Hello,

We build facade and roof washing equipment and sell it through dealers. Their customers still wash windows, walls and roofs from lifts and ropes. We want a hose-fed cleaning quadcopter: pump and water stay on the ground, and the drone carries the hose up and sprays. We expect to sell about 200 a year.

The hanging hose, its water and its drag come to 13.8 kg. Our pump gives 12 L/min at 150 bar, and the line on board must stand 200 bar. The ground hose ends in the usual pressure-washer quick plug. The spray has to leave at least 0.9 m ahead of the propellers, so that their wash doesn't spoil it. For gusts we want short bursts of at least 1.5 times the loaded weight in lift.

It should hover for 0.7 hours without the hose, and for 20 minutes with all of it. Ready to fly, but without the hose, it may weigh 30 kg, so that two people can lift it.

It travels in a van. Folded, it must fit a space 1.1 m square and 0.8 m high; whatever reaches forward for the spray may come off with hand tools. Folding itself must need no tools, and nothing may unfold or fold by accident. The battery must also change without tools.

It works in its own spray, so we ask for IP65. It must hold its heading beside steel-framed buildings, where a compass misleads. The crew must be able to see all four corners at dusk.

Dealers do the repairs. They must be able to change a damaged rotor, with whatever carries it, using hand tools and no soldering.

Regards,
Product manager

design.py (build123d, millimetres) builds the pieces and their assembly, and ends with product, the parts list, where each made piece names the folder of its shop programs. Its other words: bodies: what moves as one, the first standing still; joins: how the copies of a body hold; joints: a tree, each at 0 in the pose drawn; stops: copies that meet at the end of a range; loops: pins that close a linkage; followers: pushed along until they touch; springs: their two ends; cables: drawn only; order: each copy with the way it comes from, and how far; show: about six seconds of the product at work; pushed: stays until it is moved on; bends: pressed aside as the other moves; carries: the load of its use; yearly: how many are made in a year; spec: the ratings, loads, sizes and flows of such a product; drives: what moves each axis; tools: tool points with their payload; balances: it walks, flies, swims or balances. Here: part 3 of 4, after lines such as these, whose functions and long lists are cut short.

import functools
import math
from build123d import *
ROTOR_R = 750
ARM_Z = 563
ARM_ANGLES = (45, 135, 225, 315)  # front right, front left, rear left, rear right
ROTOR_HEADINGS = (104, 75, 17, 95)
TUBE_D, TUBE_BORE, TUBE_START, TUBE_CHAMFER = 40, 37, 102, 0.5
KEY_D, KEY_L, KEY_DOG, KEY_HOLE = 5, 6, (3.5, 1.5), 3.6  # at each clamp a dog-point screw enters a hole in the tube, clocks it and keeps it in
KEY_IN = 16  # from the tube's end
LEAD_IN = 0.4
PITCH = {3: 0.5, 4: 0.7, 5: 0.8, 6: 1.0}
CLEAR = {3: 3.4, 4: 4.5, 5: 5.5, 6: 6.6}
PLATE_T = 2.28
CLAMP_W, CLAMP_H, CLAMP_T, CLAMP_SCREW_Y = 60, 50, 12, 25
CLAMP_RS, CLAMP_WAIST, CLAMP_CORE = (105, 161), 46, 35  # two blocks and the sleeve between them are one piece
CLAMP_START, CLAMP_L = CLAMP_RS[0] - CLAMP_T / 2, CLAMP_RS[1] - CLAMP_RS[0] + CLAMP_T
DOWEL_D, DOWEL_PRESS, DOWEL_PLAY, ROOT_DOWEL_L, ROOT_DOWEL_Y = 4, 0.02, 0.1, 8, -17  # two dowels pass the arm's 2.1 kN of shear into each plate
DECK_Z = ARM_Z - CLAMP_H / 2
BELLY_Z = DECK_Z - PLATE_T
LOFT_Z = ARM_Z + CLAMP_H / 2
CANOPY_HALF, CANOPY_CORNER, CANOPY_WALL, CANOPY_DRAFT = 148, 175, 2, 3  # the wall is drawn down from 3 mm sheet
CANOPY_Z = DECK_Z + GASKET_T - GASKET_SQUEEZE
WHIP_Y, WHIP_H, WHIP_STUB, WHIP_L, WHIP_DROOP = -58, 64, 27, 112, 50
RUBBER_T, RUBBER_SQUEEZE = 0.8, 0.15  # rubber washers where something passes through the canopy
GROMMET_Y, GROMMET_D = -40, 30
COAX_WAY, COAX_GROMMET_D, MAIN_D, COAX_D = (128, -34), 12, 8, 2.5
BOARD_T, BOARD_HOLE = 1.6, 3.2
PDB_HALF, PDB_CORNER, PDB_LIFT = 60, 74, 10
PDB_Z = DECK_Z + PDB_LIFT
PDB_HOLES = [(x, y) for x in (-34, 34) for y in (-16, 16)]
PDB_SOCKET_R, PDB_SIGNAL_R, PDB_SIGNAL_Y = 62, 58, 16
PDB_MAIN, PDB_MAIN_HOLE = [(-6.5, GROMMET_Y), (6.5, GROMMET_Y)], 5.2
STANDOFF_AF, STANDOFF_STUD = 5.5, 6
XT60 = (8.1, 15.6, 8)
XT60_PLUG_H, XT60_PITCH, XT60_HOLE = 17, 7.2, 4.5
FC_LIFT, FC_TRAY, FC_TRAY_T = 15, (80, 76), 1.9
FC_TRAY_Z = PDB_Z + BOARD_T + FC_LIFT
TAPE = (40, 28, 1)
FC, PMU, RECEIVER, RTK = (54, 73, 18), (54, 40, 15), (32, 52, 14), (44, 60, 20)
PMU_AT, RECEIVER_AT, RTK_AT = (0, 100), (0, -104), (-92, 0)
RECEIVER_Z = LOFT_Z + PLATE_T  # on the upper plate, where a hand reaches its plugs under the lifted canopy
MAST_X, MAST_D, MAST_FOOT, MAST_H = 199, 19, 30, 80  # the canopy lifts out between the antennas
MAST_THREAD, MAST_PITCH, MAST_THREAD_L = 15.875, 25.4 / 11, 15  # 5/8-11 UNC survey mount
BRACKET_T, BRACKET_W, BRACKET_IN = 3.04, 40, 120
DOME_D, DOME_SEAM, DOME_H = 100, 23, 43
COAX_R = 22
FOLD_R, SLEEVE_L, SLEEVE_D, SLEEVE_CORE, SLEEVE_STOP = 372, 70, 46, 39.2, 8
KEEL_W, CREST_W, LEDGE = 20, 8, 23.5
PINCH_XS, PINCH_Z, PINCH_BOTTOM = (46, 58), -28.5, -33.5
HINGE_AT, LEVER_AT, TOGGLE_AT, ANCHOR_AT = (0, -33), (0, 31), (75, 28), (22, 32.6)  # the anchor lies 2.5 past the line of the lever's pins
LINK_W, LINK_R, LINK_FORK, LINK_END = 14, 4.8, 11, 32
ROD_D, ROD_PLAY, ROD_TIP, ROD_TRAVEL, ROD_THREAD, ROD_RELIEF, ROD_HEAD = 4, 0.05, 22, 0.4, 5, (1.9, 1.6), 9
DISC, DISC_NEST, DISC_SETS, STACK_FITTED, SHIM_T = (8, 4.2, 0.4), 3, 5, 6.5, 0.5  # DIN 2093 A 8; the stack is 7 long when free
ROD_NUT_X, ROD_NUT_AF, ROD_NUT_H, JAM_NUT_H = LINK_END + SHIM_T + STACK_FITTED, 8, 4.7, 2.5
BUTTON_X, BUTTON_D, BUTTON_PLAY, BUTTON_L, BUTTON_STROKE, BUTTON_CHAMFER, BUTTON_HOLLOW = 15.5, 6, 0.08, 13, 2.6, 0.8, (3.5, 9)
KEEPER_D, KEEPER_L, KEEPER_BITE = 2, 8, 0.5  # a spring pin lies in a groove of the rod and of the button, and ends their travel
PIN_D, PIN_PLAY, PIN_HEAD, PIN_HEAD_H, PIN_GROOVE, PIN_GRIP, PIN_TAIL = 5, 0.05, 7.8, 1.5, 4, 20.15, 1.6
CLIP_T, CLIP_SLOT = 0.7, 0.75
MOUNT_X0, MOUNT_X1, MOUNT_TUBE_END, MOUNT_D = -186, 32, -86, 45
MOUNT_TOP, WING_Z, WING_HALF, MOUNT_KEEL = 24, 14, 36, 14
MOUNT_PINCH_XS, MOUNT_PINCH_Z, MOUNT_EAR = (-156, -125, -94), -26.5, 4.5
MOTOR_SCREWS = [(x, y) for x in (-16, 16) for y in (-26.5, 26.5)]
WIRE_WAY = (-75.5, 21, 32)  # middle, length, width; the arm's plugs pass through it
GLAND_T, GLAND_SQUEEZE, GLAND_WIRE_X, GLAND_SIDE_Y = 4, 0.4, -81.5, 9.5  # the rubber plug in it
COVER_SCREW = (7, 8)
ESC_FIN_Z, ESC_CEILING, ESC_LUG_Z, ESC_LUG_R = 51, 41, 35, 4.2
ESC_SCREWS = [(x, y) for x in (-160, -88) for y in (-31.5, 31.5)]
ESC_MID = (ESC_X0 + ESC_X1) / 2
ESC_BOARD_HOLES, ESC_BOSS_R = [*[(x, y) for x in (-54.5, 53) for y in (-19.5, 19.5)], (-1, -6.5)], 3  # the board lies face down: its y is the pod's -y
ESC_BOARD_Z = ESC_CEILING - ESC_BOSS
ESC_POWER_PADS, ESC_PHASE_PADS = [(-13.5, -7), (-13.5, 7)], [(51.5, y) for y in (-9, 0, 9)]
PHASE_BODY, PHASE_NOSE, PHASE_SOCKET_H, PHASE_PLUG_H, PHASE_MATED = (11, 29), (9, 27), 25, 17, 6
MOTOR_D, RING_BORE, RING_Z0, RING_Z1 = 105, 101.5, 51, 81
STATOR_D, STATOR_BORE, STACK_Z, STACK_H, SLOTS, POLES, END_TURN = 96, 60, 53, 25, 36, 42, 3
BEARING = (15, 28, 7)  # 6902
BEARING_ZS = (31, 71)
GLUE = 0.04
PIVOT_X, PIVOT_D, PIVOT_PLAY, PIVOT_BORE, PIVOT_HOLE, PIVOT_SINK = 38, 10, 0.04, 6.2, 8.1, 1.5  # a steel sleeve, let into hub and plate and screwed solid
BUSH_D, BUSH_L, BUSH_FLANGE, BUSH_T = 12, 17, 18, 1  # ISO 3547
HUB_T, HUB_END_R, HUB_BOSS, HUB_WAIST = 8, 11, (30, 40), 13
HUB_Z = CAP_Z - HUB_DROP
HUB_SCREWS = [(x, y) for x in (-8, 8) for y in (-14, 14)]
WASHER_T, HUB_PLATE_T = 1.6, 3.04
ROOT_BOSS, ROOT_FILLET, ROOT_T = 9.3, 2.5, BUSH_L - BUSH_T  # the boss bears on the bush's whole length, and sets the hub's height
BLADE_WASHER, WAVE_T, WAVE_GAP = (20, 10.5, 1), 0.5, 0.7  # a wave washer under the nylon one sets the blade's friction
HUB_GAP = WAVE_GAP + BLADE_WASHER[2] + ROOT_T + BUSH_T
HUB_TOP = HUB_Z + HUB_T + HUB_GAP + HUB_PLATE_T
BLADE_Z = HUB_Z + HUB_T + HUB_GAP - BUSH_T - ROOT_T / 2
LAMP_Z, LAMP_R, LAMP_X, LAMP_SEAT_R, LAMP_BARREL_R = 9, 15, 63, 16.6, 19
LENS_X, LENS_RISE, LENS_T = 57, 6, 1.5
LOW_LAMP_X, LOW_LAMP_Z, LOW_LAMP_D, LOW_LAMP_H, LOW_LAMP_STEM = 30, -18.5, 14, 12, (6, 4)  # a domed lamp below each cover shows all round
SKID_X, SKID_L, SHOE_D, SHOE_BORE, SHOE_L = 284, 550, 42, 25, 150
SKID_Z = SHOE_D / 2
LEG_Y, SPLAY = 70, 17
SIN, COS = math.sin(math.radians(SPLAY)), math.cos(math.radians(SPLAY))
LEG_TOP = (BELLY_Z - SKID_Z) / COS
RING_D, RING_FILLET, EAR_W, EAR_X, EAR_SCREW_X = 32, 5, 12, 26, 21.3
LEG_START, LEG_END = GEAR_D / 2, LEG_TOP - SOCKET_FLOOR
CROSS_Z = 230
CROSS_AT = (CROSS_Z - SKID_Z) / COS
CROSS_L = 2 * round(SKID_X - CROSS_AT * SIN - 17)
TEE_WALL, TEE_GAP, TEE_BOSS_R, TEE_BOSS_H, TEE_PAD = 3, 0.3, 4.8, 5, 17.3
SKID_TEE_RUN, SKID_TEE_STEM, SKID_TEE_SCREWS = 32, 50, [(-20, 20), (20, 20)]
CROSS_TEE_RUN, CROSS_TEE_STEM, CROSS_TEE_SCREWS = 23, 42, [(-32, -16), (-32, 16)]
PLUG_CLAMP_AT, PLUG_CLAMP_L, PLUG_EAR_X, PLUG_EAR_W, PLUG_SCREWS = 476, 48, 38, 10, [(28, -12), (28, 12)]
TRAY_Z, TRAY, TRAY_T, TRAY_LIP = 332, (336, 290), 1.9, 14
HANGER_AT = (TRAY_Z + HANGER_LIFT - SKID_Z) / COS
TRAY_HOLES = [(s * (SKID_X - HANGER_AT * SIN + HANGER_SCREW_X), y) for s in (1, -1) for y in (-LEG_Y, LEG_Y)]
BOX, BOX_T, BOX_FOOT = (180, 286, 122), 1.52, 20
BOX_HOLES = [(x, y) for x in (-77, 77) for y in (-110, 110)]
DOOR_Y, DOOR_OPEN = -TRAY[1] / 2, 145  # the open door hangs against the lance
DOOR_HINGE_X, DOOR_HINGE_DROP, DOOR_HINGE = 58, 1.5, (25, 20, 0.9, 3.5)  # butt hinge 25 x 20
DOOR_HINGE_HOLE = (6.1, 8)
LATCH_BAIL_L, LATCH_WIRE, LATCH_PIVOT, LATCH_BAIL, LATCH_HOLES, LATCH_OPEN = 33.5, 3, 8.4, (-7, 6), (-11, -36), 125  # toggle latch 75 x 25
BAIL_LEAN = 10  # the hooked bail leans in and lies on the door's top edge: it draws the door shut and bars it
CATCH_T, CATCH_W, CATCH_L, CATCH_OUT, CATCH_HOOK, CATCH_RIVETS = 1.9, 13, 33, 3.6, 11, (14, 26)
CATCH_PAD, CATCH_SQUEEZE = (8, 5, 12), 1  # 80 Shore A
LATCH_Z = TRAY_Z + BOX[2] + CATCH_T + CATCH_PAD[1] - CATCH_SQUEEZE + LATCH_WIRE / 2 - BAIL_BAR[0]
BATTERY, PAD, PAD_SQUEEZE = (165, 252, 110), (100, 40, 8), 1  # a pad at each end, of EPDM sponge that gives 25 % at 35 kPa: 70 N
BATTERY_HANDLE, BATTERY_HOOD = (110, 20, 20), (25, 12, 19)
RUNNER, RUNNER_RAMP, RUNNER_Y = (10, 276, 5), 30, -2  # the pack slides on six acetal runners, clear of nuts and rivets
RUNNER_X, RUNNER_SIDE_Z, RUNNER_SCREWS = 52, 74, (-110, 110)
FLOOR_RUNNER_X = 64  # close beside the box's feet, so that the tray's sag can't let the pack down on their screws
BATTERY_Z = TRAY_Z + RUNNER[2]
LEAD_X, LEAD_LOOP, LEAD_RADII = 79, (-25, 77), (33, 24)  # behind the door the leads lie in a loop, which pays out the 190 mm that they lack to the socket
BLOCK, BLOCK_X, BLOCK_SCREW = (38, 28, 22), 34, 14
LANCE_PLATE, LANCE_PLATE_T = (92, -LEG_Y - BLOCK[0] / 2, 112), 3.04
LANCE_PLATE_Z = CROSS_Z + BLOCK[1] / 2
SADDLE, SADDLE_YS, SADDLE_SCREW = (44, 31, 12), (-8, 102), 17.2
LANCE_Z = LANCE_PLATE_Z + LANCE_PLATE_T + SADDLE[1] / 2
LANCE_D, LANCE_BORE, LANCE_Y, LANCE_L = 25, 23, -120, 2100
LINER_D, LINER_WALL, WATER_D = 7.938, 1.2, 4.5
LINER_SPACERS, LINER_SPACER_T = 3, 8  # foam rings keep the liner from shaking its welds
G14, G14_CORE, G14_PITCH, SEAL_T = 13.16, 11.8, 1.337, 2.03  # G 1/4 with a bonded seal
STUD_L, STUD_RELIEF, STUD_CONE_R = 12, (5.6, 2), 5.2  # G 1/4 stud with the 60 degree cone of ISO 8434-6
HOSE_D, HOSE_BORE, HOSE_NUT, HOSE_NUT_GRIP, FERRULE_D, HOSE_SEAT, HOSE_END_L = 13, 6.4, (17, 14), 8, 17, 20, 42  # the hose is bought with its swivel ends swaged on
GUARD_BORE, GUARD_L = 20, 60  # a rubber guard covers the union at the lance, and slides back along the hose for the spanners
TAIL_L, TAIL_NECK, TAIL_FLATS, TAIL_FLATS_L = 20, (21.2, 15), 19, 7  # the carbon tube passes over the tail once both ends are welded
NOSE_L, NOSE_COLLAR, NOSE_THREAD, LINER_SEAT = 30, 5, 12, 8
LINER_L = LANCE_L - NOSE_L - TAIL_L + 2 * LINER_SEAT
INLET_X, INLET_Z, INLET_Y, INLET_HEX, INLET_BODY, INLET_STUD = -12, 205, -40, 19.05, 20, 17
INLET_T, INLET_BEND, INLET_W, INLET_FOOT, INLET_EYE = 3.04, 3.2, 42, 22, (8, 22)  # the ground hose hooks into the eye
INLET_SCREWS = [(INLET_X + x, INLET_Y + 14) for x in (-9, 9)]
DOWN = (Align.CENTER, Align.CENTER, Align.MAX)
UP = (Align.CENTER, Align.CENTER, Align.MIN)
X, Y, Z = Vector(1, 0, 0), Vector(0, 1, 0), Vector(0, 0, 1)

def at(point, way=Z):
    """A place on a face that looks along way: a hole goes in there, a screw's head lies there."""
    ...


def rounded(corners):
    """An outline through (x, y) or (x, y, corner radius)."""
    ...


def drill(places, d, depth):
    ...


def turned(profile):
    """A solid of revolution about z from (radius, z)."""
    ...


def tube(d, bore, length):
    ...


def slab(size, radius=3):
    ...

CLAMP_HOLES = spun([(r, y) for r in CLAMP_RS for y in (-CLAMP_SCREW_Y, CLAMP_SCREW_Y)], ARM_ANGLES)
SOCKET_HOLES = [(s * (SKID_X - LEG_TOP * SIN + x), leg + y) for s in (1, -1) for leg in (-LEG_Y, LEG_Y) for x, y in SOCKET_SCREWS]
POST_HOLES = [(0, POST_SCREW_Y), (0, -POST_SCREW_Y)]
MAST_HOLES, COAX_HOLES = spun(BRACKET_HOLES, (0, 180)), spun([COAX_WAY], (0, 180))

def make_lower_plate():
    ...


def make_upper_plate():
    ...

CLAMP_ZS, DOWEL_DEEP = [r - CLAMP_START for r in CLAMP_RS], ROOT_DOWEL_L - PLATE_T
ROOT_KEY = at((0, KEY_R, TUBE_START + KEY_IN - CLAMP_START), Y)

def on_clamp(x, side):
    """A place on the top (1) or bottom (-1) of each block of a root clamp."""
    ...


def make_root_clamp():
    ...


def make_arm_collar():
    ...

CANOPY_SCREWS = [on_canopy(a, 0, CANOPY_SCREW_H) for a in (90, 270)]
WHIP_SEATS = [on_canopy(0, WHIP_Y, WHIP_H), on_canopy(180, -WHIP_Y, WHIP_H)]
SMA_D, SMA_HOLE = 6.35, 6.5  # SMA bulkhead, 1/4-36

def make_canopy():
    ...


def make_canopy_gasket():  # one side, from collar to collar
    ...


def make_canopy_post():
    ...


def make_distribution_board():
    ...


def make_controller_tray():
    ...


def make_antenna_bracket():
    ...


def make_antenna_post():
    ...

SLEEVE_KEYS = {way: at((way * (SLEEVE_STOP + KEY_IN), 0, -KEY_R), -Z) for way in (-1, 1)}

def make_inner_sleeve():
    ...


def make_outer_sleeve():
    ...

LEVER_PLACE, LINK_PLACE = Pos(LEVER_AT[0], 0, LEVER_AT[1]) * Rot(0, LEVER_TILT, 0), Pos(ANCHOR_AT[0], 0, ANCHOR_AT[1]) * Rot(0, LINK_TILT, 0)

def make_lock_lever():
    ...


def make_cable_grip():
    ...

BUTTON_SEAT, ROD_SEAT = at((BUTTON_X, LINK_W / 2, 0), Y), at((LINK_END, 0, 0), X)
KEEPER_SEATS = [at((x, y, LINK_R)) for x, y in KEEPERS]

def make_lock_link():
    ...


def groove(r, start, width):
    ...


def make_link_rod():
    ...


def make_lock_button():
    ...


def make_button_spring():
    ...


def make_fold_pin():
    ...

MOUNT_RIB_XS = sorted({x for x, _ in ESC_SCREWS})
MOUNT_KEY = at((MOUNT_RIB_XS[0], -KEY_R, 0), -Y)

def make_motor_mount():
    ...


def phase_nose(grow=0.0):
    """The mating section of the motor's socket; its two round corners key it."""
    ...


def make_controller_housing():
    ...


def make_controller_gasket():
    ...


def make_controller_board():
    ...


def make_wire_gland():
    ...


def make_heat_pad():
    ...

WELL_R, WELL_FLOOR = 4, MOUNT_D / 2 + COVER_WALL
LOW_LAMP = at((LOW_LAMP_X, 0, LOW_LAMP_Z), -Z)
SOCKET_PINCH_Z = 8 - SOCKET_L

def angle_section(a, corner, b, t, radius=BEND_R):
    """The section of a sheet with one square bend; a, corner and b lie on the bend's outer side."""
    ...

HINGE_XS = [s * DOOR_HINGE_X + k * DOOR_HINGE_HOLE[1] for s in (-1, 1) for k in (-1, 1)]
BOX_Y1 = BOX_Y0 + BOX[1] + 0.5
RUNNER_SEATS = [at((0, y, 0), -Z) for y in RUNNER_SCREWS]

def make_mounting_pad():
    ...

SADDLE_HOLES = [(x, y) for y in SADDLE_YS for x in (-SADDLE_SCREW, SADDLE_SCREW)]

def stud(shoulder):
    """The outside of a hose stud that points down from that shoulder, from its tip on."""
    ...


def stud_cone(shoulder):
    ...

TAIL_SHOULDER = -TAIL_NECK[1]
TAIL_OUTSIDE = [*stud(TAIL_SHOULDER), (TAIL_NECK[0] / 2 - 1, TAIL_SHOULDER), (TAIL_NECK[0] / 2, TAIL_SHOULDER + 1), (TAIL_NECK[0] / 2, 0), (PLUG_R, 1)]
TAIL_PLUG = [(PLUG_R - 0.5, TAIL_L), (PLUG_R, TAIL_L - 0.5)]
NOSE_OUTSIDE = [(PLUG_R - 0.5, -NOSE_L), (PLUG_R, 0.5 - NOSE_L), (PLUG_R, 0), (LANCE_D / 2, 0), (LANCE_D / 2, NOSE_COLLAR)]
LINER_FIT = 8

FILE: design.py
def make_lance_tail():
    with BuildPart() as tail:
        add(turned([*stud_cone(TAIL_SHOULDER)[::-1], *TAIL_OUTSIDE, *TAIL_PLUG[::-1], (WATER_D / 2, TAIL_L)]))
        groove(STUD_RELIEF[0], TAIL_SHOULDER - STUD_RELIEF[1], STUD_RELIEF[1])
        drill([at((0, 0, TAIL_L))], LINER_FIT, LINER_SEAT)
        with Locations(*[(0, side * TAIL_FLATS, TAIL_SHOULDER) for side in (1, -1)]):  # a second spanner holds the lance here
            Box(LANCE_D, TAIL_FLATS, TAIL_FLATS_L, align=UP, mode=Mode.SUBTRACT)
    return tail.part


def make_hose_guard():
    return tube(LANCE_D, GUARD_BORE, GUARD_L)


def make_lance_nose():
    with BuildPart() as nose_piece:
        add(turned([(WATER_D / 2, -NOSE_L), *NOSE_OUTSIDE, (WATER_D / 2, NOSE_COLLAR)]))
        drill([at((0, 0, -NOSE_L), -Z)], LINER_FIT, LINER_SEAT)
        drill([at((0, 0, NOSE_COLLAR))], G14, NOSE_THREAD)
        drill([at((0, 0, NOSE_COLLAR))], G14_CORE, NOSE_THREAD + 4)
    return nose_piece.part


INLET_BORE = (7, 28)


def make_inlet_fitting():
    top = INLET_BODY + INLET_STUD
    with BuildPart() as fitting:
        with BuildSketch():
            RegularPolygon(INLET_HEX / 2, 6, major_radius=False)
        extrude(amount=INLET_BODY)
        add(turned([*stud_cone(0)[::-1], *stud(0)[:-1], (G14 / 2, top - 1), (G14 / 2 - 1, top), (WATER_D / 2, top)]))
        for start in (-STUD_RELIEF[1], INLET_BODY):
            groove(STUD_RELIEF[0], start, STUD_RELIEF[1])
        drill([at((0, 0, top))], WATER_D, top)
        drill([at((0, 0, top))], *INLET_BORE)
    return fitting.part


INLET_DROP = LANCE_PLATE_Z - INLET_Z
INLET_LEG, INLET_HOLES = INLET_DROP + INLET_EYE[1] + 10, [(INLET_DROP, 13.5), (INLET_DROP + INLET_EYE[1], INLET_EYE[0])]


def make_inlet_bracket():
    section = angle_section((INLET_FOOT, 0), (0, 0), (0, -INLET_LEG), INLET_T, INLET_BEND)
    with BuildPart() as bracket:
        extrude(Plane.YZ * section, INLET_W / 2, both=True)
        drill([at((x - INLET_X, y - INLET_Y, 0)) for x, y in INLET_SCREWS], CLEAR[4], INLET_T)
        for drop, d in INLET_HOLES:
            drill([at((0, 0, -drop), -Y)], d, INLET_T)
    return bracket.part


# ================================================================ bought parts
def screw(head, d, length, key):
    with BuildPart() as piece:
        add(turned([(0, -length), (0.39 * d, -length), (d / 2, 0.11 * d - length), (d / 2, 0), *head, (0, head[-1][1])]))
        with BuildSketch(Plane.XY.offset(head[-1][1])):
            RegularPolygon(key / 2, 6, major_radius=False)
        extrude(amount=-0.55 * head[-1][1], mode=Mode.SUBTRACT)
    return piece.part


@functools.cache
def cap_screw(d, length):  # ISO 4762
    r = {3: 2.75, 4: 3.5}[d]
    return screw([(r, 0), (r, 0.9 * d), (r - 0.1 * d, d)], d, length, {3: 2.5, 4: 3}[d])


@functools.cache
def button_screw(d, length):  # ISO 7380
    r, h = {3: 2.85, 4: 3.8, 5: 4.75, 6: 5.25}[d], 0.55 * d
    return screw([(r, 0), (r, 0.15 * h), (0.82 * r, 0.6 * h), (0.5 * r, h)], d, length, {3: 2, 4: 2.5, 5: 3, 6: 4}[d])


def hexagon(across, bore, height):
    with BuildPart() as piece:
        with BuildSketch():
            RegularPolygon(across / 2, 6, major_radius=False)
            Circle(bore / 2, mode=Mode.SUBTRACT)
        extrude(amount=height)
    return piece.part


@functools.cache
def lock_nut(d):  # ISO 10511
    across, flats, height = {3: (5.5, 2.4, 4), 4: (7, 3.2, 5)}[d]
    with BuildPart() as nut:
        add(hexagon(across, d, flats))
        add(tube(0.92 * across, d, height))
    return nut.part


def rivet(d, grip):
    head = [(0.87 * d, 0), (0.7 * d, 0.38 * d), (0.3 * d, 0.58 * d), (0, 0.6 * d)]
    return turned([(r, -grip - z) for r, z in head[::-1]] + [(d / 2, -grip), (d / 2, 0)] + head)


def bearing_ring(d, bore):
    return turned([(bore / 2, 0, 0.3), (d / 2, 0, 0.3), (d / 2, BEARING[2], 0.3), (bore / 2, BEARING[2], 0.3)])


def make_blade_bush():
    end = BUSH_T - BUSH_L
    return turned([(PIVOT_D / 2, end), (BUSH_D / 2 - 0.2, end), (BUSH_D / 2, end + 0.6), (BUSH_D / 2, 0), (BUSH_FLANGE / 2, 0), (BUSH_FLANGE / 2, BUSH_T), (PIVOT_D / 2, BUSH_T, 0.9)])


def make_key_screw():  # ISO 4028
    r, (dog_d, dog_l) = KEY_D / 2, KEY_DOG
    with BuildPart() as piece:
        add(turned([(0, -KEY_L), (dog_d / 2 - 0.2, -KEY_L), (dog_d / 2, 0.2 - KEY_L), (dog_d / 2, dog_l - KEY_L), (r - 0.4, dog_l - KEY_L), (r, dog_l - KEY_L + 0.4), (r, 0), (0, 0)]))
        with BuildSketch():
            RegularPolygon(1.25, 6, major_radius=False)
        extrude(amount=-2, mode=Mode.SUBTRACT)
    return piece.part


def arm_tube(length, holes):
    """It comes cut, chamfered and drilled; holes: how far along, and the way each looks."""
    r, bore = TUBE_D / 2, TUBE_BORE / 2
    with BuildPart() as piece:
        add(turned([(bore, 0), (r - TUBE_CHAMFER, 0), (r, TUBE_CHAMFER), (r, length - TUBE_CHAMFER), (r - TUBE_CHAMFER, length), (bore, length)]))
        drill([at(way * r + Z * z, way) for z, way in holes], KEY_HOLE, KEY_L)
    return piece.part


INNER_TUBE_L = FOLD_R - SLEEVE_STOP - TUBE_START
OUTER_TUBE_L = ROTOR_R + MOUNT_TUBE_END - FOLD_R - SLEEVE_STOP


def make_inner_arm_tube():
    return arm_tube(INNER_TUBE_L, [(KEY_IN, Y), (INNER_TUBE_L - KEY_IN, -Y)])


def make_outer_arm_tube():
    return arm_tube(OUTER_TUBE_L, [(KEY_IN, -Y), (OUTER_TUBE_L + MOUNT_RIB_XS[0] - MOUNT_TUBE_END, -X)])

def make_dowel(d, length):  # ISO 2338
    return turned([(0, 0), (0.4 * d, 0), (d / 2, 0.1 * d), (d / 2, length - 0.1 * d), (0.4 * d, length), (0, length)])


def make_keeper_pin():  # ISO 8752, without its slot
    r, bore = KEEPER_D / 2, 0.3 * KEEPER_D
    return turned([(bore, 0), (r - 0.15, 0), (r, LEAD_IN), (r, KEEPER_L - LEAD_IN), (r - 0.15, KEEPER_L), (bore, KEEPER_L)])


def make_disc_stack():
    """Nests of disc springs, turned against each other, on a hard shim."""
    outside, bore, t = DISC
    pitch = STACK_FITTED / DISC_SETS
    cone = pitch - DISC_NEST * t
    with BuildPart() as stack:
        add(tube(outside, bore, SHIM_T))
        for k in range(DISC_SETS):
            low, high = (bore / 2, outside / 2) if k % 2 else (outside / 2, bore / 2)
            land, z = math.copysign(0.3, high - low), SHIM_T + k * pitch
            add(turned([(low, z), (low + land, z), (high, z + cone), (high, z + pitch), (high - land, z + pitch), (low, z + pitch - cone)]))
    return stack.part


def make_e_clip():  # DIN 6799
    with BuildPart() as clip:
        add(tube(9, PIN_GROOVE, CLIP_T))
        with Locations((5, 0, 0)):
            Box(10, 3.4, 2, mode=Mode.SUBTRACT)
    return clip.part


def grommet(hole, bore, outside, flange, wires, d):
    """A blind grommet in the lower plate, its skin pierced for the wires."""
    low = -PLATE_T - flange
    with BuildPart() as ring:
        add(turned([(0, flange), (outside / 2, flange, 0.8), (outside / 2, 0), (hole / 2, 0), (hole / 2, -PLATE_T), (outside / 2, -PLATE_T), (outside / 2, low, 0.8),
                    (bore / 2, low), (bore / 2, flange - 0.8), (0, flange - 0.8)]))
        drill(over(wires, flange), d, 1)
    return ring.part


def standoff_body(length):
    with BuildPart() as body:
        Cylinder(0.59 * STANDOFF_AF, length, align=UP)
        chamfer(body.edges().filter_by(GeomType.CIRCLE), 0.08 * STANDOFF_AF)
        with BuildSketch():
            RegularPolygon(STANDOFF_AF / 2, 6, major_radius=False, rotation=30)
        extrude(amount=length, mode=Mode.INTERSECT)
    return body.part


def make_board_standoff():
    with BuildPart() as standoff:
        add(standoff_body(PDB_LIFT))
        drill([at((0, 0, PDB_LIFT))], 3, PDB_LIFT)
    return standoff.part


def make_tray_standoff():
    with BuildPart() as standoff:
        add(standoff_body(FC_LIFT))
        drill([at((0, 0, FC_LIFT))], 3, STANDOFF_STUD)
        Cylinder(1.5 - 0.65 * PITCH[3], 1.5 * PITCH[3], align=DOWN)
        with Locations((0, 0, -1.5 * PITCH[3])):
            Cylinder(1.5, STANDOFF_STUD - 1.5 * PITCH[3], align=DOWN)
        chamfer(standoff.edges().group_by(Axis.Z)[0], 0.6 * PITCH[3])
    return standoff.part


def make_stator():
    """36 wound teeth on a laminated ring."""
    with BuildPart() as stator:
        with BuildSketch(Plane.XY.offset(STACK_Z)):
            Circle(STATOR_D / 2)
            Circle(STATOR_BORE / 2, mode=Mode.SUBTRACT)
            with PolarLocations(STATOR_D / 2, SLOTS, 180 / SLOTS):
                Rectangle(5, 1.8, mode=Mode.SUBTRACT)
        extrude(amount=STACK_H)
        with Locations((0, 0, STACK_Z + STACK_H / 2)):
            with PolarLocations(40, SLOTS):
                Box(10, 5.6, STACK_H + 2 * END_TURN)
    return stator.part


def make_magnets():
    with BuildPart() as magnets:
        with BuildSketch(Plane.XY.offset(STACK_Z)):
            Circle((RING_BORE - GLUE) / 2)
            Circle(STATOR_D / 2 + 0.5, mode=Mode.SUBTRACT)
            with PolarLocations(STATOR_D / 2 + 0.5, POLES):
                Rectangle(3.4, 1, mode=Mode.SUBTRACT)
        extrude(amount=STACK_H)
    return magnets.part


def make_antenna_base():
    with BuildPart() as base:
        add(turned([(0, MAST_THREAD_L + 1), (MAST_THREAD / 2, MAST_THREAD_L + 1), (MAST_THREAD / 2, 0), (13, 0), (15, 9), (DOME_D / 2 - 8, DOME_SEAM - 6), (DOME_D / 2 - 2, DOME_SEAM), (0, DOME_SEAM)]))
        with Locations((-COAX_R, 0, 0)):  # TNC socket
            Cylinder(5, 14, align=UP)
    return base.part


def make_antenna_dome():
    with BuildPart() as dome:
        with BuildSketch(Plane.XZ):
            with BuildLine():
                Polyline((0, DOME_H), (0, DOME_SEAM), (DOME_D / 2, DOME_SEAM), (DOME_D / 2, DOME_SEAM + 3))
                Spline((DOME_D / 2, DOME_SEAM + 3), (DOME_D / 2 - 13, DOME_H - 7), (0, DOME_H), tangents=((-0.5, 1), (-1, 0)))
            make_face()
        revolve(axis=Axis.Z)
    return dome.part


def make_whip():
    with BuildPart() as whip:
        add(turned([(0, -8), (SMA_D / 2, -8), (SMA_D / 2, 0), (5.5, 0), (5.5, WHIP_STUB - 8), (4.5, WHIP_STUB - 7), (4.5, WHIP_STUB), (0, WHIP_STUB)]))
        with Locations((0, 0, WHIP_STUB)):
            Sphere(5.6)
        add(Pos(0, 0, WHIP_STUB) * Rot(WHIP_DROOP + CANOPY_DRAFT, 0, 0) * turned([(0, 0), (5, 0), (5, 30), (4.2, WHIP_L - 2), (3, WHIP_L), (0, WHIP_L)]))
    return whip.part


def make_arm_socket():  # XT60
    return slab(XT60, 2)


def make_arm_plug():  # XT60 with a right-angle hood
    with BuildPart() as plug:
        add(slab((XT60[0] + 2, XT60[1] + 2, XT60_PLUG_H), 2))
        add(slab((XT60[0] - 0.04, XT60[1] - 0.04, 6), 2), mode=Mode.SUBTRACT)
    return plug.part


def make_motor_socket():
    section = phase_nose()
    with BuildPart() as socket:
        add(slab((*PHASE_BODY, ESC_BOARD_Z - BOARD_T - MOUNT_TOP), 2))
        extrude(section, PHASE_SOCKET_H, dir=Z)
    return socket.part


def make_motor_plug():  # with a right-angle hood
    section = phase_nose(-0.02)
    with BuildPart() as plug:
        add(slab((*PHASE_BODY, PHASE_PLUG_H), 2))
        extrude(section, PHASE_MATED, dir=Z, mode=Mode.SUBTRACT)
    return plug.part


MAIN_SOCKET_Y, MAIN_SOCKET_X = 27, -8
MAIN_FACE, MAIN_POLES, MAIN_SHROUD = (42, 21), (-10.5, 10.5), (14, 16)  # the mating face of plug and socket


def make_main_socket():
    with BuildPart() as socket:
        with BuildSketch(Plane.YZ.offset(MAIN_SOCKET_X)):
            with Locations((MAIN_SOCKET_Y, 0)):
                RectangleRounded(*MAIN_FACE[::-1], 7)
        extrude(amount=46)
        with Locations((PLUG_SCREWS[0][0], PLUG_EAR_W / 2, 0)):
            Box(14, 14, 33, align=(Align.CENTER, Align.MIN, Align.CENTER))
        drill([at((MAIN_SOCKET_X + 46, MAIN_SOCKET_Y, z), X) for z in MAIN_POLES], MAIN_SHROUD[0] + 0.1, MAIN_SHROUD[1])
        drill([at((x, PLUG_EAR_W / 2, z), -Y) for x, z in PLUG_SCREWS], 4, 8)
    return socket.part


def make_battery():
    rear = -BATTERY[1] / 2
    with BuildPart() as pack:
        add(slab(BATTERY, 4))
        with BuildSketch(Plane.XY.offset(11)):  # the handle; the door's pad bears on it
            with Locations((0, rear)):
                RectangleRounded(BATTERY_HANDLE[0], 2 * BATTERY_HANDLE[1], 6)
                RectangleRounded(BATTERY_HANDLE[0] - 20, 2 * BATTERY_HANDLE[1] - 12, 4, mode=Mode.SUBTRACT)
        extrude(amount=BATTERY_HANDLE[2])
        with Locations((LEAD_X - 24, rear, BATTERY[2])):
            Box(*BATTERY_HOOD, align=(Align.MIN, Align.MAX, Align.MAX))
    return pack.part


def make_battery_plug():
    with BuildPart() as plug:
        with BuildSketch():
            RectangleRounded(24, 15, 6)
        with BuildSketch(Plane.XY.offset(-18)):
            RectangleRounded(*MAIN_FACE, 7)
        loft()
        add(Pos(0, 0, -42) * slab((*MAIN_FACE, 24), 7))
        add(Pos(0, 0, -56) * slab((38, 18, 14), 6))
        for x in MAIN_POLES:
            add(Pos(x, 0, -56 - MAIN_SHROUD[1]) * tube(MAIN_SHROUD[0], 7, MAIN_SHROUD[1]))
    return plug.part


def hinge_leaf(side, knuckles):
    length, width, t, knuckle = DOOR_HINGE
    with BuildPart() as leaf:
        with Locations((side * (width + knuckle + 0.4) / 4, 0, 0)):
            Box((width - knuckle - 0.4) / 2, length, t, align=UP)
        for k in knuckles:
            wide = length / 3 - 0.15 * (k == 0)
            with Locations((side * (knuckle / 4 + 0.2), k * length / 3, 0)):
                Box(knuckle / 2 + 0.4, wide, t, align=UP)
            with Locations(at((0, k * length / 3, knuckle / 2), Y)):
                Cylinder(knuckle / 2, wide)
        with Locations(at((0, 0, knuckle / 2), Y)):
            Cylinder(0.85 if side < 0 else 0.88, length, mode=Mode.ADD if side < 0 else Mode.SUBTRACT)
        drill([at((side * DOOR_HINGE_HOLE[0], k * DOOR_HINGE_HOLE[1], t)) for k in (-1, 1)], 2.3, t)
    return leaf.part


def make_latch_base():
    with BuildPart() as base:
        with Locations((-18.5, 0, 0)):
            Box(47, 14.3, 1.2, align=UP)
        extrude(Plane.XZ * rounded([(-5, 0), (5, 0), (5, LATCH_PIVOT + 5, 4.9), (-5, LATCH_PIVOT + 5, 4.9)]), 7.15, both=True)
        with Locations((0, 0, 1.2)):
            Box(12, 11.9, 20, align=UP, mode=Mode.SUBTRACT)
        with Locations(at((0, 0, LATCH_PIVOT), Y)):
            Cylinder(1.5, 18)
        drill([at((x, 0, 1.2)) for x in LATCH_HOLES], 4.3, 1.2)
    return base.part


def make_latch_lever():
    top = LATCH_PIVOT + 6.6
    with BuildPart() as lever:
        extrude(Plane.XZ * rounded([(6.6, top, 6), (6.6, 1.8, 6), (-10, 2.6, 4), (-33, top - 2.4), (-47, top + 0.6), (-47, top + 1.8), (-38, top)]), 8.5, both=True)
        with Locations((-10, 0, top - 1.2)):
            Box(50, 14.6, 20, align=DOWN, mode=Mode.SUBTRACT)
        with Locations((10, 0, top)):
            Box(20, 14.6, 6, mode=Mode.SUBTRACT)
        drill([at((0, 9, LATCH_PIVOT), Y)], 3.1, 18)
        drill([at((LATCH_BAIL[0], 9, LATCH_BAIL[1]), Y)], 3.1, 18)
    return lever.part


def make_latch_bail():
    x, z = LATCH_BAIL
    with BuildPart() as bail:
        with BuildLine():
            path = FilletPolyline((x - 1.5, -11, z), (x + LATCH_BAIL_L, -11, z), (x + LATCH_BAIL_L, 11, z), (x - 1.5, 11, z), radius=3.9)
        with BuildSketch(Plane((x - 1.5, -11, z), z_dir=X)):
            Circle(LATCH_WIRE / 2)
        sweep(path=path)
        with Locations(at((x, 9.15, z), Y), at((x, -9.15, z), Y)):
            Cylinder(1.45, 3.7)
    return bail.part


HOSE_NUTS = [Vector(x, shoulder - STUD_L + HOSE_NUT_GRIP, z) for x, shoulder, z in ((0, LANCE_Y + TAIL_SHOULDER, LANCE_Z), (INLET_X, INLET_Y - SEAL_T - INLET_BODY, INLET_Z))]
HOSE_ENDS = [nut - Y * HOSE_SEAT for nut in HOSE_NUTS]
HOSE_STRAIGHT = HOSE_END_L - HOSE_SEAT + 10
HOSE_LOOP = [(6, -240, 256), (12, -294, 244), (13, -323, 201), (6, -302, 147), (-3, -241, 137), (-10, -217, 151)]


def make_hose():
    start, end = (p - Y * HOSE_STRAIGHT for p in HOSE_ENDS)
    with BuildPart() as hose:
        for d, mode in ((HOSE_D, Mode.ADD), (HOSE_BORE, Mode.SUBTRACT)):
            with BuildLine():
                Line(HOSE_ENDS[0], start)
                Spline(start, *HOSE_LOOP, end, tangents=(-Y, Y))
                Line(end, HOSE_ENDS[1])
            with BuildSketch(Plane(HOSE_ENDS[0], z_dir=-Y)):
                Circle(d / 2)
            sweep(mode=mode)
    return hose.part


def make_hose_end():
    """Swivel nut, cone, nipple and the ferrule that is locked to it."""
    (across, nut), r, way = HOSE_NUT, FERRULE_D / 2, WATER_D / 2
    tip = HOSE_NUT_GRIP - (STUD_CONE_R - way - 1) / math.tan(math.radians(30))
    with BuildPart() as end:
        add(hexagon(across, G14, nut))
        add(turned([(way, tip), (way + 1, tip), (STUD_CONE_R, HOSE_NUT_GRIP), (STUD_CONE_R, HOSE_NUT_GRIP + 2), (7, HOSE_NUT_GRIP + 2), (7, nut + 3), (r - 1, nut + 3), (r, nut + 4), (r, HOSE_END_L - 1), (r - 1, HOSE_END_L),
                    (HOSE_D / 2, HOSE_END_L), (HOSE_D / 2, HOSE_SEAT), (HOSE_BORE / 2, HOSE_SEAT), (HOSE_BORE / 2, HOSE_END_L), (way, HOSE_END_L)]))
    return end.part


def make_nozzle():
    return turned([(2, -12), (G14 / 2 - 0.8, -12), (G14 / 2, -11.2), (G14 / 2, 0), (11, 0), (11, 10), (14, 12), (14, 30, 2), (7, 30), (5, 22), (0.6, 22), (0.6, 19), (2, 16)])


def make_lower_lamp():  # its z points down, out of the cover
    (stem_d, stem_l), r = LOW_LAMP_STEM, LOW_LAMP_D / 2
    return turned([(0, -stem_l), (stem_d / 2, -stem_l), (stem_d / 2, 0), (r, 0), (r, LOW_LAMP_H, r - 1), (0, LOW_LAMP_H)])


def make_quick_coupler():
    with BuildPart() as coupler:
        add(hexagon(22, G14, 14))
        add(turned([(3, 14), (10, 14), (10, 20), (12, 20), (12, 40), (6, 40), (6, 24), (3, 24)]))
    return coupler.part


# ================================================================ where everything stands
ARMS = [Rot(0, 0, a) * Pos(0, 0, ARM_Z) for a in ARM_ANGLES]
FOLDS = [arm * Pos(FOLD_R, 0, 0) for arm in ARMS]
PODS = [arm * Pos(ROTOR_R, 0, 0) for arm in ARMS]
ROTORS = [pod * Rot(0, 0, heading - a) for pod, heading, a in zip(PODS, ROTOR_HEADINGS, ARM_ANGLES)]
LEG_SIDES = [(1, -LEG_Y), (1, LEG_Y), (-1, -LEG_Y), (-1, LEG_Y)]
LEGS = [Pos(s * SKID_X, y, SKID_Z) * Rot(0, 0, 90 - 90 * s) * Rot(0, -SPLAY, 0) for s, y in LEG_SIDES]
HALF_TURNS = [Rot(0, 0, 0), Rot(0, 0, 180)]
ALONG_X, ALONG_Y, FLIP = Plane.YZ.location, Rot(-90, 0, 0), Rot(180, 0, 0)
ON_TRAY, ON_CANOPY, ON_SEAL = Pos(0, 0, TRAY_Z), Pos(0, 0, CANOPY_Z), Pos(0, 0, RUBBER_T - RUBBER_SQUEEZE)
DOOR_FACE = Location(Plane((0, DOOR_Y, 0), x_dir=Z, z_dir=-Y))  # x up, z out of the door
CLAMPS = [arm * Pos(CLAMP_START, 0, 0) * ALONG_X for arm in ARMS]
LINKS = [fold * LINK_PLACE for fold in FOLDS]
SKID_TEES = [leg * Location(Plane((0, 0, 0), x_dir=Y, z_dir=X)) for leg in LEGS]
CROSS_TEES = [Pos(s * (SKID_X - CROSS_AT * SIN), y, CROSS_Z) * Rot(0, 0, 90 - 90 * s) * Plane.XZ.location for s, y in LEG_SIDES]
BLOCKS = [Pos(x, y, CROSS_Z) * Rot(0, 0, 180 * (y < 0)) * ALONG_X for y in (-LEG_Y, LEG_Y) for x in (-BLOCK_X, BLOCK_X)]
SADDLES = [Pos(0, y, LANCE_Z) * Plane.XZ.location for y in SADDLE_YS]
PLUG_CLAMP = LEGS[0] * Pos(0, 0, PLUG_CLAMP_AT)
PIVOTS = [turn * Pos(PIVOT_X, 0, 0) for turn in HALF_TURNS]
PINS = [at((x, -KEEL_W / 2, z), -Y) for x, z in (HINGE_AT, LEVER_AT, TOGGLE_AT)]
ESC_BOARD_AT = Pos(ESC_MID, 0, ESC_BOARD_Z) * FLIP
LAMP = Pos(LENS_X, 0, LAMP_Z) * ALONG_X
DOOR_HINGES = [Pos(x, 0, TRAY_Z - DOOR_HINGE_DROP) * DOOR_FACE for x in (-DOOR_HINGE_X, DOOR_HINGE_X)]
LATCH = Pos(0, 0, LATCH_Z) * DOOR_FACE
BOX_INSIDE = BOX[0] / 2 - BOX_T
RUNNERS = [Pos(x, RUNNER_Y, TRAY_Z + z) * Rot(0, turn, 0) for x, z, turn in (*[(s * FLOOR_RUNNER_X, 0, 0) for s in (-1, 1)], *[(s * RUNNER_X, BOX[2] - BOX_T, 180) for s in (-1, 1)],
                                                                             *[(s * BOX_INSIDE, RUNNER_SIDE_Z, -90 * s) for s in (-1, 1)])]
BAIL_PIVOT = Pos(LATCH_BAIL[0], 0, LATCH_BAIL[1])
BATTERY_Y = BOX_Y1 - BOX_T - PAD[2] + PAD_SQUEEZE - BATTERY[1] / 2
LANCE_END = LANCE_Y + LANCE_L
BATTERY_PLUG = Pos(119, -172, 281) * Rot(0, 8, 0)
MASTS = [turn * Pos(MAST_X, 0, BELLY_Z) for turn in HALF_TURNS]


def each(outer, inner):
    return [a * b for a in outer for b in (inner if isinstance(inner, list) else [inner])]


def under(points, z):
    return [at((x, y, z), -Z) for x, y in points]


def over(points, z):
    return [at((x, y, z)) for x, y in points]


def across(points, width):
    return [at((x, -width / 2, z), -Y) for x, z in points]


PLACES = {
    "Lower plate": [Pos(0, 0, BELLY_Z)],
    "Upper plate": [Pos(0, 0, LOFT_Z)],
    "Root clamp": CLAMPS,
    "Root dowel": each(CLAMPS, [seat * Pos(0, 0, -DOWEL_DEEP) for side in (1, -1) for seat in on_clamp(ROOT_DOWEL_Y, side)]),
    "Root key screw": each(CLAMPS, ROOT_KEY),
    "Root screw": under(CLAMP_HOLES + POST_HOLES, BELLY_Z),
    "Top screw": over(CLAMP_HOLES[0::2] + POST_HOLES, LOFT_Z + PLATE_T),
    "Root pinch screw": over(CLAMP_HOLES[1::2], LOFT_Z + PLATE_T),
    "Arm collar": each(ARMS, Pos(CLAMP_RS[1] + CLAMP_T / 2, 0, 0) * ALONG_X),
    "Canopy": [ON_CANOPY],
    "Canopy gasket": [Rot(0, 0, a) * Pos(0, 0, DECK_Z) for a in (0, 90, 180, 270)],
    "Canopy post": [Rot(0, 0, a) * Pos(0, 0, DECK_Z) for a in (90, 270)],
    "Canopy washer": each([ON_CANOPY], CANOPY_SCREWS),
    "Canopy screw": [ON_CANOPY * p * ON_SEAL for p in CANOPY_SCREWS],
    "Whip washer": each([ON_CANOPY], WHIP_SEATS),
    "Whip antenna": [ON_CANOPY * p * ON_SEAL for p in WHIP_SEATS],
    "Whip nut": [ON_CANOPY * p * Pos(0, 0, -CANOPY_WALL) * FLIP for p in WHIP_SEATS],
    "Grommet": [Pos(0, GROMMET_Y, DECK_Z)],
    "Coax grommet": over(COAX_HOLES, DECK_Z),
    "Board standoff": over(PDB_HOLES, DECK_Z),
    "Standoff screw": under(PDB_HOLES, BELLY_Z),
    "Distribution board": [Pos(0, 0, PDB_Z)],
    "Arm socket": [Rot(0, 0, a) * Pos(PDB_SOCKET_R, 0, PDB_Z + BOARD_T) for a in ARM_ANGLES],
    "Arm plug": [Rot(0, 0, a) * Pos(PDB_SOCKET_R, 0, PDB_Z + BOARD_T + XT60[2] - 6) for a in ARM_ANGLES],
    "Tray standoff": over(PDB_HOLES, PDB_Z + BOARD_T),
    "Controller tray": [Pos(0, 0, FC_TRAY_Z)],
    "Controller tray screw": over(PDB_HOLES, FC_TRAY_Z + FC_TRAY_T),
    "Mounting pad": [Pos(0, 0, FC_TRAY_Z + FC_TRAY_T), Pos(*PMU_AT, DECK_Z), Pos(*RTK_AT, DECK_Z) * Rot(0, 0, 90), Pos(*RECEIVER_AT, RECEIVER_Z)],
    "Flight controller": [Pos(0, 0, FC_TRAY_Z + FC_TRAY_T + TAPE[2])],
    "Power module": [Pos(*PMU_AT, DECK_Z + TAPE[2])],
    "Receiver": [Pos(*RECEIVER_AT, RECEIVER_Z + TAPE[2]) * Rot(0, 0, 90)],
    "RTK unit": [Pos(*RTK_AT, DECK_Z + TAPE[2])],
    "Antenna bracket": each(HALF_TURNS, Pos(0, 0, BELLY_Z - BRACKET_T)),
    "Bracket screw": under(MAST_HOLES, BELLY_Z - BRACKET_T),
    "Bracket nut": over(MAST_HOLES, DECK_Z),
    "Antenna post": MASTS,
    "Post screw": each(MASTS, Pos(0, 0, -BRACKET_T) * FLIP),
    "Antenna base": each(MASTS, Pos(0, 0, MAST_H)),
    "Antenna dome": each(MASTS, Pos(0, 0, MAST_H)),
    # arms
    "Inner arm tube": each(ARMS, Pos(TUBE_START, 0, 0) * ALONG_X),
    "Cable grip": each(ARMS, Pos(TUBE_START, 0, 0) * ALONG_X),
    "Outer arm tube": each(FOLDS, Pos(SLEEVE_STOP, 0, 0) * ALONG_X),
    "Inner sleeve": FOLDS,
    "Outer sleeve": FOLDS,
    "Inner sleeve screw": each(FOLDS, across([(-x, PINCH_Z) for x in PINCH_XS], KEEL_W)),
    "Outer sleeve screw": each(FOLDS, across([(x, PINCH_Z) for x in PINCH_XS], KEEL_W)),
    "Lock lever": each(FOLDS, LEVER_PLACE),
    "Inner key screw": each(FOLDS, SLEEVE_KEYS[-1]),
    "Outer key screw": each(FOLDS, SLEEVE_KEYS[1]),
    "Lock link": LINKS,
    "Link rod": each(LINKS, ALONG_X),
    "Disc springs": each(LINKS, Pos(LINK_END, 0, 0) * ALONG_X),
    "Rod nut": each(LINKS, Pos(ROD_NUT_X, 0, 0) * ALONG_X),
    "Rod lock nut": each(LINKS, Pos(ROD_NUT_X + ROD_NUT_H, 0, 0) * ALONG_X),
    "Lock button": each(LINKS, BUTTON_SEAT),
    "Button spring": each(LINKS, BUTTON_SEAT * Pos(0, 0, -BUTTON_L)),
    "Keeper pin": each(LINKS, [seat * Pos(0, 0, -KEEPER_L) for seat in KEEPER_SEATS]),
    "Link dowel": each(FOLDS, at((ANCHOR_AT[0], -LINK_W / 2, ANCHOR_AT[1]), Y)),
    "Fold pin": each(FOLDS, PINS),
    "Pin clip": each(FOLDS, [Location(Plane((x, PIN_GRIP - KEEL_W / 2 + (CLIP_SLOT - CLIP_T) / 2, z), x_dir=-Z * math.copysign(1, z), z_dir=Y)) for x, z in (HINGE_AT, LEVER_AT, TOGGLE_AT)]),
    # pods
    "Motor mount": PODS,
    "Mount screw": each(PODS, across([(x, MOUNT_PINCH_Z) for x in MOUNT_PINCH_XS], MOUNT_KEEL)),
    "Mount key screw": each(PODS, MOUNT_KEY),
    "Controller housing": PODS,
    "Controller gasket": each(PODS, Pos(0, 0, MOUNT_TOP)),
    "Controller screw": each(PODS, over(ESC_SCREWS, ESC_LUG_Z)),
    "Controller board": each(PODS, ESC_BOARD_AT),
    "Heat pad": each(PODS, Pos(0, 0, ESC_BOARD_Z)),
    "Motor socket": each(PODS, ESC_BOARD_AT * Pos(*ESC_PHASE_PADS[1], BOARD_T)),
    "Motor plug": each(PODS, ESC_BOARD_AT * Pos(*ESC_PHASE_PADS[1], BOARD_T + PHASE_SOCKET_H - PHASE_MATED)),
    "Wire gland": each(PODS, Pos(WIRE_WAY[0], 0, MOUNT_TOP - GLAND_T)),
    "Board screw": each(PODS, [ESC_BOARD_AT * p for p in over(ESC_BOARD_HOLES, BOARD_T)]),
    "Pod cover left": PODS,
    "Pod cover right": PODS,
    "Cover screw": each(PODS, [at((COVER_SCREW[0], s * WELL_FLOOR, COVER_SCREW[1]), Y * s) for s in (1, -1)]),
    "Lens": each(PODS, LAMP),
    "Lamp board": each(PODS, LAMP * Pos(0, 0, -BOARD_T)),
    "Lower lamp": each(PODS, LOW_LAMP),
    "Motor base": PODS,
    "Motor screw": each(PODS, under(MOTOR_SCREWS, WING_Z)),
    "Stator": PODS,
    "Bearing outer ring": each(PODS, [Pos(0, 0, z) for z in BEARING_ZS]),
    "Bearing inner ring": each(ROTORS, [Pos(0, 0, z) for z in BEARING_ZS]),
    "Bearing spacer": each(ROTORS, Pos(0, 0, BEARING_ZS[0] + BEARING[2])),
    "Rotor shaft": ROTORS,
    "Shaft washer": each(ROTORS, at((0, 0, BEARING_ZS[0]), -Z)),
    "Shaft screw": each(ROTORS, at((0, 0, BEARING_ZS[0] - WASHER_T), -Z)),
    "Rotor cap": ROTORS,
    "Rotor ring": each(ROTORS, Pos(0, 0, RING_Z0)),
    "Magnets": ROTORS,
    "Hub": each(ROTORS, Pos(0, 0, HUB_Z)),
    "Hub plate": each(ROTORS, Pos(0, 0, HUB_Z + HUB_T + HUB_GAP)),
    "Hub screw": each(ROTORS, over(HUB_SCREWS, HUB_TOP)),
    "Pivot screw": each(ROTORS, each(PIVOTS, Pos(0, 0, HUB_TOP))),
    "Pivot sleeve": each(ROTORS, each(PIVOTS, Pos(0, 0, HUB_Z + HUB_T))),
    "Wave washer": each(ROTORS, each(PIVOTS, Pos(0, 0, HUB_Z + HUB_T + (WAVE_GAP - WAVE_T) / 2))),
    "Blade washer": each(ROTORS, each(PIVOTS, Pos(0, 0, HUB_Z + HUB_T + WAVE_GAP))),
    "Blade bush": each(ROTORS, each(PIVOTS, Pos(0, 0, BLADE_Z + ROOT_T / 2))),
    "Blade CCW": each(ROTORS[0::2], each(PIVOTS, Pos(0, 0, BLADE_Z))),
    "Blade CW": each(ROTORS[1::2], each(PIVOTS, Pos(0, 0, BLADE_Z))),
    # landing gear
    "Leg socket": each(LEGS, Pos(0, 0, LEG_TOP)),
    "Socket screw": over(SOCKET_HOLES, DECK_Z),
    "Socket pinch screw": each(LEGS, across([(-EAR_SCREW_X, LEG_TOP + SOCKET_PINCH_Z)], EAR_W)),
    "Leg": each(LEGS, Pos(0, 0, LEG_START)),
    "Skid": [Pos(s * SKID_X, -SKID_L / 2, SKID_Z) * Rot(0, -s * SPLAY, 0) * ALONG_Y for s in (1, -1)],
    "Skid sleeve": [Pos(s * SKID_X, 0, SKID_Z) * turn * Pos(0, SKID_L / 2 - SHOE_L, 0) * ALONG_Y for s in (1, -1) for turn in HALF_TURNS],
    "Skid tee half": each(SKID_TEES, [Rot(0, 0, 0), Rot(0, 180, 0)]),
    "Skid tee screw": each(SKID_TEES, over(SKID_TEE_SCREWS, TEE_BOSS_H)),
    "Skid tee nut": each(SKID_TEES, under(SKID_TEE_SCREWS, -TEE_BOSS_H)),
    "Cross tube": [Pos(-CROSS_L / 2, y, CROSS_Z) * ALONG_X for y in (-LEG_Y, LEG_Y)],
    "Cross tee left": CROSS_TEES,
    "Cross tee right": each(CROSS_TEES, Rot(0, 180, 0)),
    "Cross tee screw": each(CROSS_TEES, over(CROSS_TEE_SCREWS, TEE_BOSS_H)),
    "Cross tee nut": each(CROSS_TEES, under(CROSS_TEE_SCREWS, -TEE_BOSS_H)),
    "Leg bolt": each(CROSS_TEES, at((0, 0, TEE_PAD))),
    "Leg bolt nut": each(CROSS_TEES, at((0, 0, -TEE_PAD), -Z)),
    "Skid bolt": each(SKID_TEES, at((0, 0, TEE_PAD))),
    "Skid bolt nut": each(SKID_TEES, at((0, 0, -TEE_PAD), -Z)),
    "Tray clamp": each(LEGS, Pos(0, 0, HANGER_AT)),
    "Tray pinch screw": each(LEGS, across([(EAR_SCREW_X, HANGER_AT)], EAR_W)),
    "Plug clamp": [PLUG_CLAMP],
    "Main socket": [PLUG_CLAMP],
    "Plug clamp screw": each([PLUG_CLAMP], across(PLUG_SCREWS, PLUG_EAR_W)),
    # battery
    "Battery tray": [ON_TRAY],
    "Tray screw": under(TRAY_HOLES, TRAY_Z - TRAY_T),
    "Battery box": [ON_TRAY],
    "Box nut": over(BOX_HOLES, TRAY_Z + BOX_T),
    "Box screw": under(BOX_HOLES, TRAY_Z - TRAY_T),
    "Battery door": [Pos(0, DOOR_Y + BOX_T, TRAY_Z) * Plane.XZ.location],
    "Edge trim": [Pos(0, DOOR_Y + BOX_T, TRAY_Z) * Plane.XZ.location],
    "Hinge fixed leaf": DOOR_HINGES,
    "Hinge moving leaf": DOOR_HINGES,
    "Tray rivet": [at((x, DOOR_Y - DOOR_HINGE[2], TRAY_Z - DOOR_HINGE_DROP - DOOR_HINGE_HOLE[0]), -Y) for x in HINGE_XS],

    "Door rivet": [at((x, DOOR_Y - DOOR_HINGE[2], TRAY_Z - DOOR_HINGE_DROP + DOOR_HINGE_HOLE[0]), -Y) for x in HINGE_XS],
    "Latch base": [LATCH],
    "Latch lever": [LATCH],
    "Latch bail": [LATCH * BAIL_PIVOT * Rot(0, BAIL_LEAN, 0) * BAIL_PIVOT.inverse()],
    "Latch rivet": [LATCH * Pos(x, 0, 1.2) for x in LATCH_HOLES],
    "Latch catch": [Pos(0, DOOR_Y, TRAY_Z + BOX[2])],
    "Catch pad": [Pos(-CATCH_PAD[2] / 2, DOOR_Y - CATCH_OUT + CATCH_T, TRAY_Z + BOX[2] + CATCH_T) * ALONG_X],
    "Catch rivet": [Pos(0, DOOR_Y + y, TRAY_Z + BOX[2] + CATCH_T) for y in CATCH_RIVETS],
    "Battery runner": RUNNERS,
    "Runner screw": [runner * seat * Pos(0, 0, t) for runner, t in zip(RUNNERS, 2 * [TRAY_T] + 4 * [BOX_T]) for seat in RUNNER_SEATS],
    "Battery pad": [Location(Plane((0, BOX_Y1 - BOX_T, TRAY_Z + BOX[2] / 2), x_dir=X, z_dir=-Y)), Location(Plane((0, DOOR_Y + BOX_T, TRAY_Z + 32), x_dir=X, z_dir=Y))],
    "Battery": [Pos(0, BATTERY_Y, BATTERY_Z)],
    "Battery plug": [BATTERY_PLUG],
    # lance
    "Lance block": BLOCKS,
    "Lance plate": [Pos(0, 0, LANCE_PLATE_Z)],
    "Block screw": each(BLOCKS, at((-BLOCK_SCREW, BLOCK[1] / 2 + LANCE_PLATE_T, 0), Y)),
    "Block pinch screw": each(BLOCKS, at((BLOCK_SCREW, BLOCK[1] / 2 + LANCE_PLATE_T, 0), Y)),
    "Lance saddle": SADDLES,
    "Saddle screw": under(SADDLE_HOLES, LANCE_PLATE_Z),
    "Saddle pinch screw": each(SADDLES, at((SADDLE_SCREW, SADDLE[1] / 2, 0), Y)),
    "Lance tube": [Pos(0, LANCE_Y, LANCE_Z) * ALONG_Y],
    "Lance liner": [Pos(0, LANCE_Y + TAIL_L - LINER_SEAT, LANCE_Z) * ALONG_Y],
    "Liner spacer": [Pos(0, LANCE_Y + LINER_L * (k + 1) / (LINER_SPACERS + 1), LANCE_Z) * ALONG_Y for k in range(LINER_SPACERS)],
    "Lance tail": [Pos(0, LANCE_Y, LANCE_Z) * ALONG_Y],
    "Lance nose": [Pos(0, LANCE_END, LANCE_Z) * ALONG_Y],
    "Nozzle": [Pos(0, LANCE_END + NOSE_COLLAR + SEAL_T, LANCE_Z) * ALONG_Y],
    "Bonded seal": [Pos(0, LANCE_END + NOSE_COLLAR, LANCE_Z) * ALONG_Y, *[Pos(INLET_X, INLET_Y + y, INLET_Z) * ALONG_Y for y in (INLET_T, -SEAL_T)]],
    "Inlet bracket": [Pos(INLET_X, INLET_Y, LANCE_PLATE_Z)],
    "Inlet screw": over(INLET_SCREWS, LANCE_PLATE_Z + LANCE_PLATE_T),
    "Inlet nut": under(INLET_SCREWS, LANCE_PLATE_Z - INLET_T),
    "Inlet fitting": [Pos(INLET_X, INLET_Y - SEAL_T - INLET_BODY, INLET_Z) * ALONG_Y],
    "Quick coupler": [Pos(INLET_X, INLET_Y + INLET_T + SEAL_T, INLET_Z) * ALONG_Y],
    "Hose": [Pos(0, 0, 0)],
    "Hose end": [Pos(nut) * Rot(90, 0, 0) for nut in HOSE_NUTS],
    "Hose guard": [Pos(0, LANCE_Y, LANCE_Z) * Rot(90, 0, 0)],
}


def copies(name, shape):
    return [place * shape for place in PLACES[name]]


if __name__ == "__main__":
    assembly = Compound(children=[
        *copies("Lower plate", make_lower_plate()),  # Lower plate
        *copies("Upper plate", make_upper_plate()),  # Upper plate
        *copies("Root clamp", make_root_clamp()),  # Root clamp
        *copies("Root dowel", make_dowel(DOWEL_D, ROOT_DOWEL_L)),  # Root dowel
        *copies("Root key screw", make_key_screw()),  # Root key screw
        *copies("Root screw", button_screw(4, 10)),  # Root screw
        *copies("Top screw", button_screw(4, 10)),  # Top screw
        *copies("Root pinch screw", cap_screw(4, 35)),  # Root pinch screw
        *copies("Arm collar", make_arm_collar()),  # Arm collar
        *copies("Canopy", make_canopy()),  # Canopy
        *copies("Canopy gasket", make_canopy_gasket()),  # Canopy gasket
        *copies("Canopy post", make_canopy_post()),  # Canopy post
        *copies("Canopy washer", tube(6, 3, RUBBER_T)),  # Canopy washer
        *copies("Whip washer", tube(11, SMA_D, RUBBER_T)),  # Whip washer
        *copies("Canopy screw", button_screw(3, 6)),  # Canopy screw
        *copies("Whip antenna", make_whip()),  # Whip antenna
        *copies("Whip nut", hexagon(8, SMA_D, 2)),  # Whip nut
        *copies("Grommet", grommet(GROMMET_D, 24, 37, 2.2, [(x, y - GROMMET_Y) for x, y in PDB_MAIN], MAIN_D)),  # Grommet
        *copies("Coax grommet", grommet(COAX_GROMMET_D, 8, 16, 2, [(0, 0)], COAX_D)),  # Coax grommet
        *copies("Board standoff", make_board_standoff()),  # Board standoff
        *copies("Standoff screw", button_screw(3, 6)),  # Standoff screw
        *copies("Distribution board", make_distribution_board()),  # Distribution board
        *copies("Arm socket", make_arm_socket()),  # Arm socket
        *copies("Arm plug", make_arm_plug()),  # Arm plug
        *copies("Tray standoff", make_tray_standoff()),  # Tray standoff
        *copies("Controller tray", make_controller_tray()),  # Controller tray
        *copies("Controller tray screw", button_screw(3, 6)),  # Controller tray screw
        *copies("Mounting pad", make_mounting_pad()),  # Mounting pad
        *copies("Flight controller", slab(FC, 4)),  # Flight controller
        *copies("Power module", slab(PMU)),  # Power module
        *copies("Receiver", slab(RECEIVER)),  # Receiver
        *copies("RTK unit", slab(RTK)),  # RTK unit
        *copies("Antenna bracket", make_antenna_bracket()),  # Antenna bracket
        *copies("Bracket screw", button_screw(4, 12)),  # Bracket screw
        *copies("Bracket nut", lock_nut(4)),  # Bracket nut
        *copies("Antenna post", make_antenna_post()),  # Antenna post
        *copies("Post screw", button_screw(6, 12)),  # Post screw
        *copies("Antenna base", make_antenna_base()),  # Antenna base
        *copies("Antenna dome", make_antenna_dome()),  # Antenna dome
        *copies("Inner arm tube", make_inner_arm_tube()),  # Inner arm tube
        *copies("Cable grip", make_cable_grip()),  # Cable grip
        *copies("Outer arm tube", make_outer_arm_tube()),  # Outer arm tube
        *copies("Inner sleeve", make_inner_sleeve()),  # Inner sleeve
        *copies("Outer sleeve", make_outer_sleeve()),  # Outer sleeve
        *copies("Inner sleeve screw", button_screw(4, 20)),  # Inner sleeve screw
        *copies("Outer sleeve screw", button_screw(4, 20)),  # Outer sleeve screw
        *copies("Inner key screw", make_key_screw()),  # Inner key screw
        *copies("Outer key screw", make_key_screw()),  # Outer key screw
        *copies("Lock lever", make_lock_lever()),  # Lock lever
        *copies("Lock link", make_lock_link()),  # Lock link
        *copies("Link dowel", make_dowel(DOWEL_D, LINK_W)),  # Link dowel
        *copies("Link rod", make_link_rod()),  # Link rod
        *copies("Disc springs", make_disc_stack()),  # Disc springs
        *copies("Rod nut", hexagon(ROD_NUT_AF, ROD_THREAD, ROD_NUT_H)),  # Rod nut
        *copies("Rod lock nut", hexagon(ROD_NUT_AF, ROD_THREAD, JAM_NUT_H)),  # Rod lock nut
        *copies("Lock button", make_lock_button()),  # Lock button
        *copies("Button spring", make_button_spring()),  # Button spring
        *copies("Keeper pin", make_keeper_pin()),  # Keeper pin
        *copies("Fold pin", make_fold_pin()),  # Fold pin
        *copies("Pin clip", make_e_clip()),  # Pin clip
        *copies("Motor mount", make_motor_mount()),  # Motor mount
        *copies("Mount screw", cap_screw(4, 14)),  # Mount screw
        *copies("Mount key screw", make_key_screw()),  # Mount key screw
        *copies("Controller housing", make_controller_housing()),  # Controller housing
        *copies("Controller gasket", make_controller_gasket()),  # Controller gasket
        *copies("Controller screw", cap_screw(3, 18)),  # Controller screw
        *copies("Controller board", make_controller_board()),  # Controller board
        *copies("Heat pad", make_heat_pad()),  # Heat pad
        *copies("Motor socket", make_motor_socket()),  # Motor socket
        *copies("Motor plug", make_motor_plug()),  # Motor plug
        *copies("Wire gland", make_wire_gland()),  # Wire gland
        *copies("Board screw", button_screw(3, 6)),  # Board screw
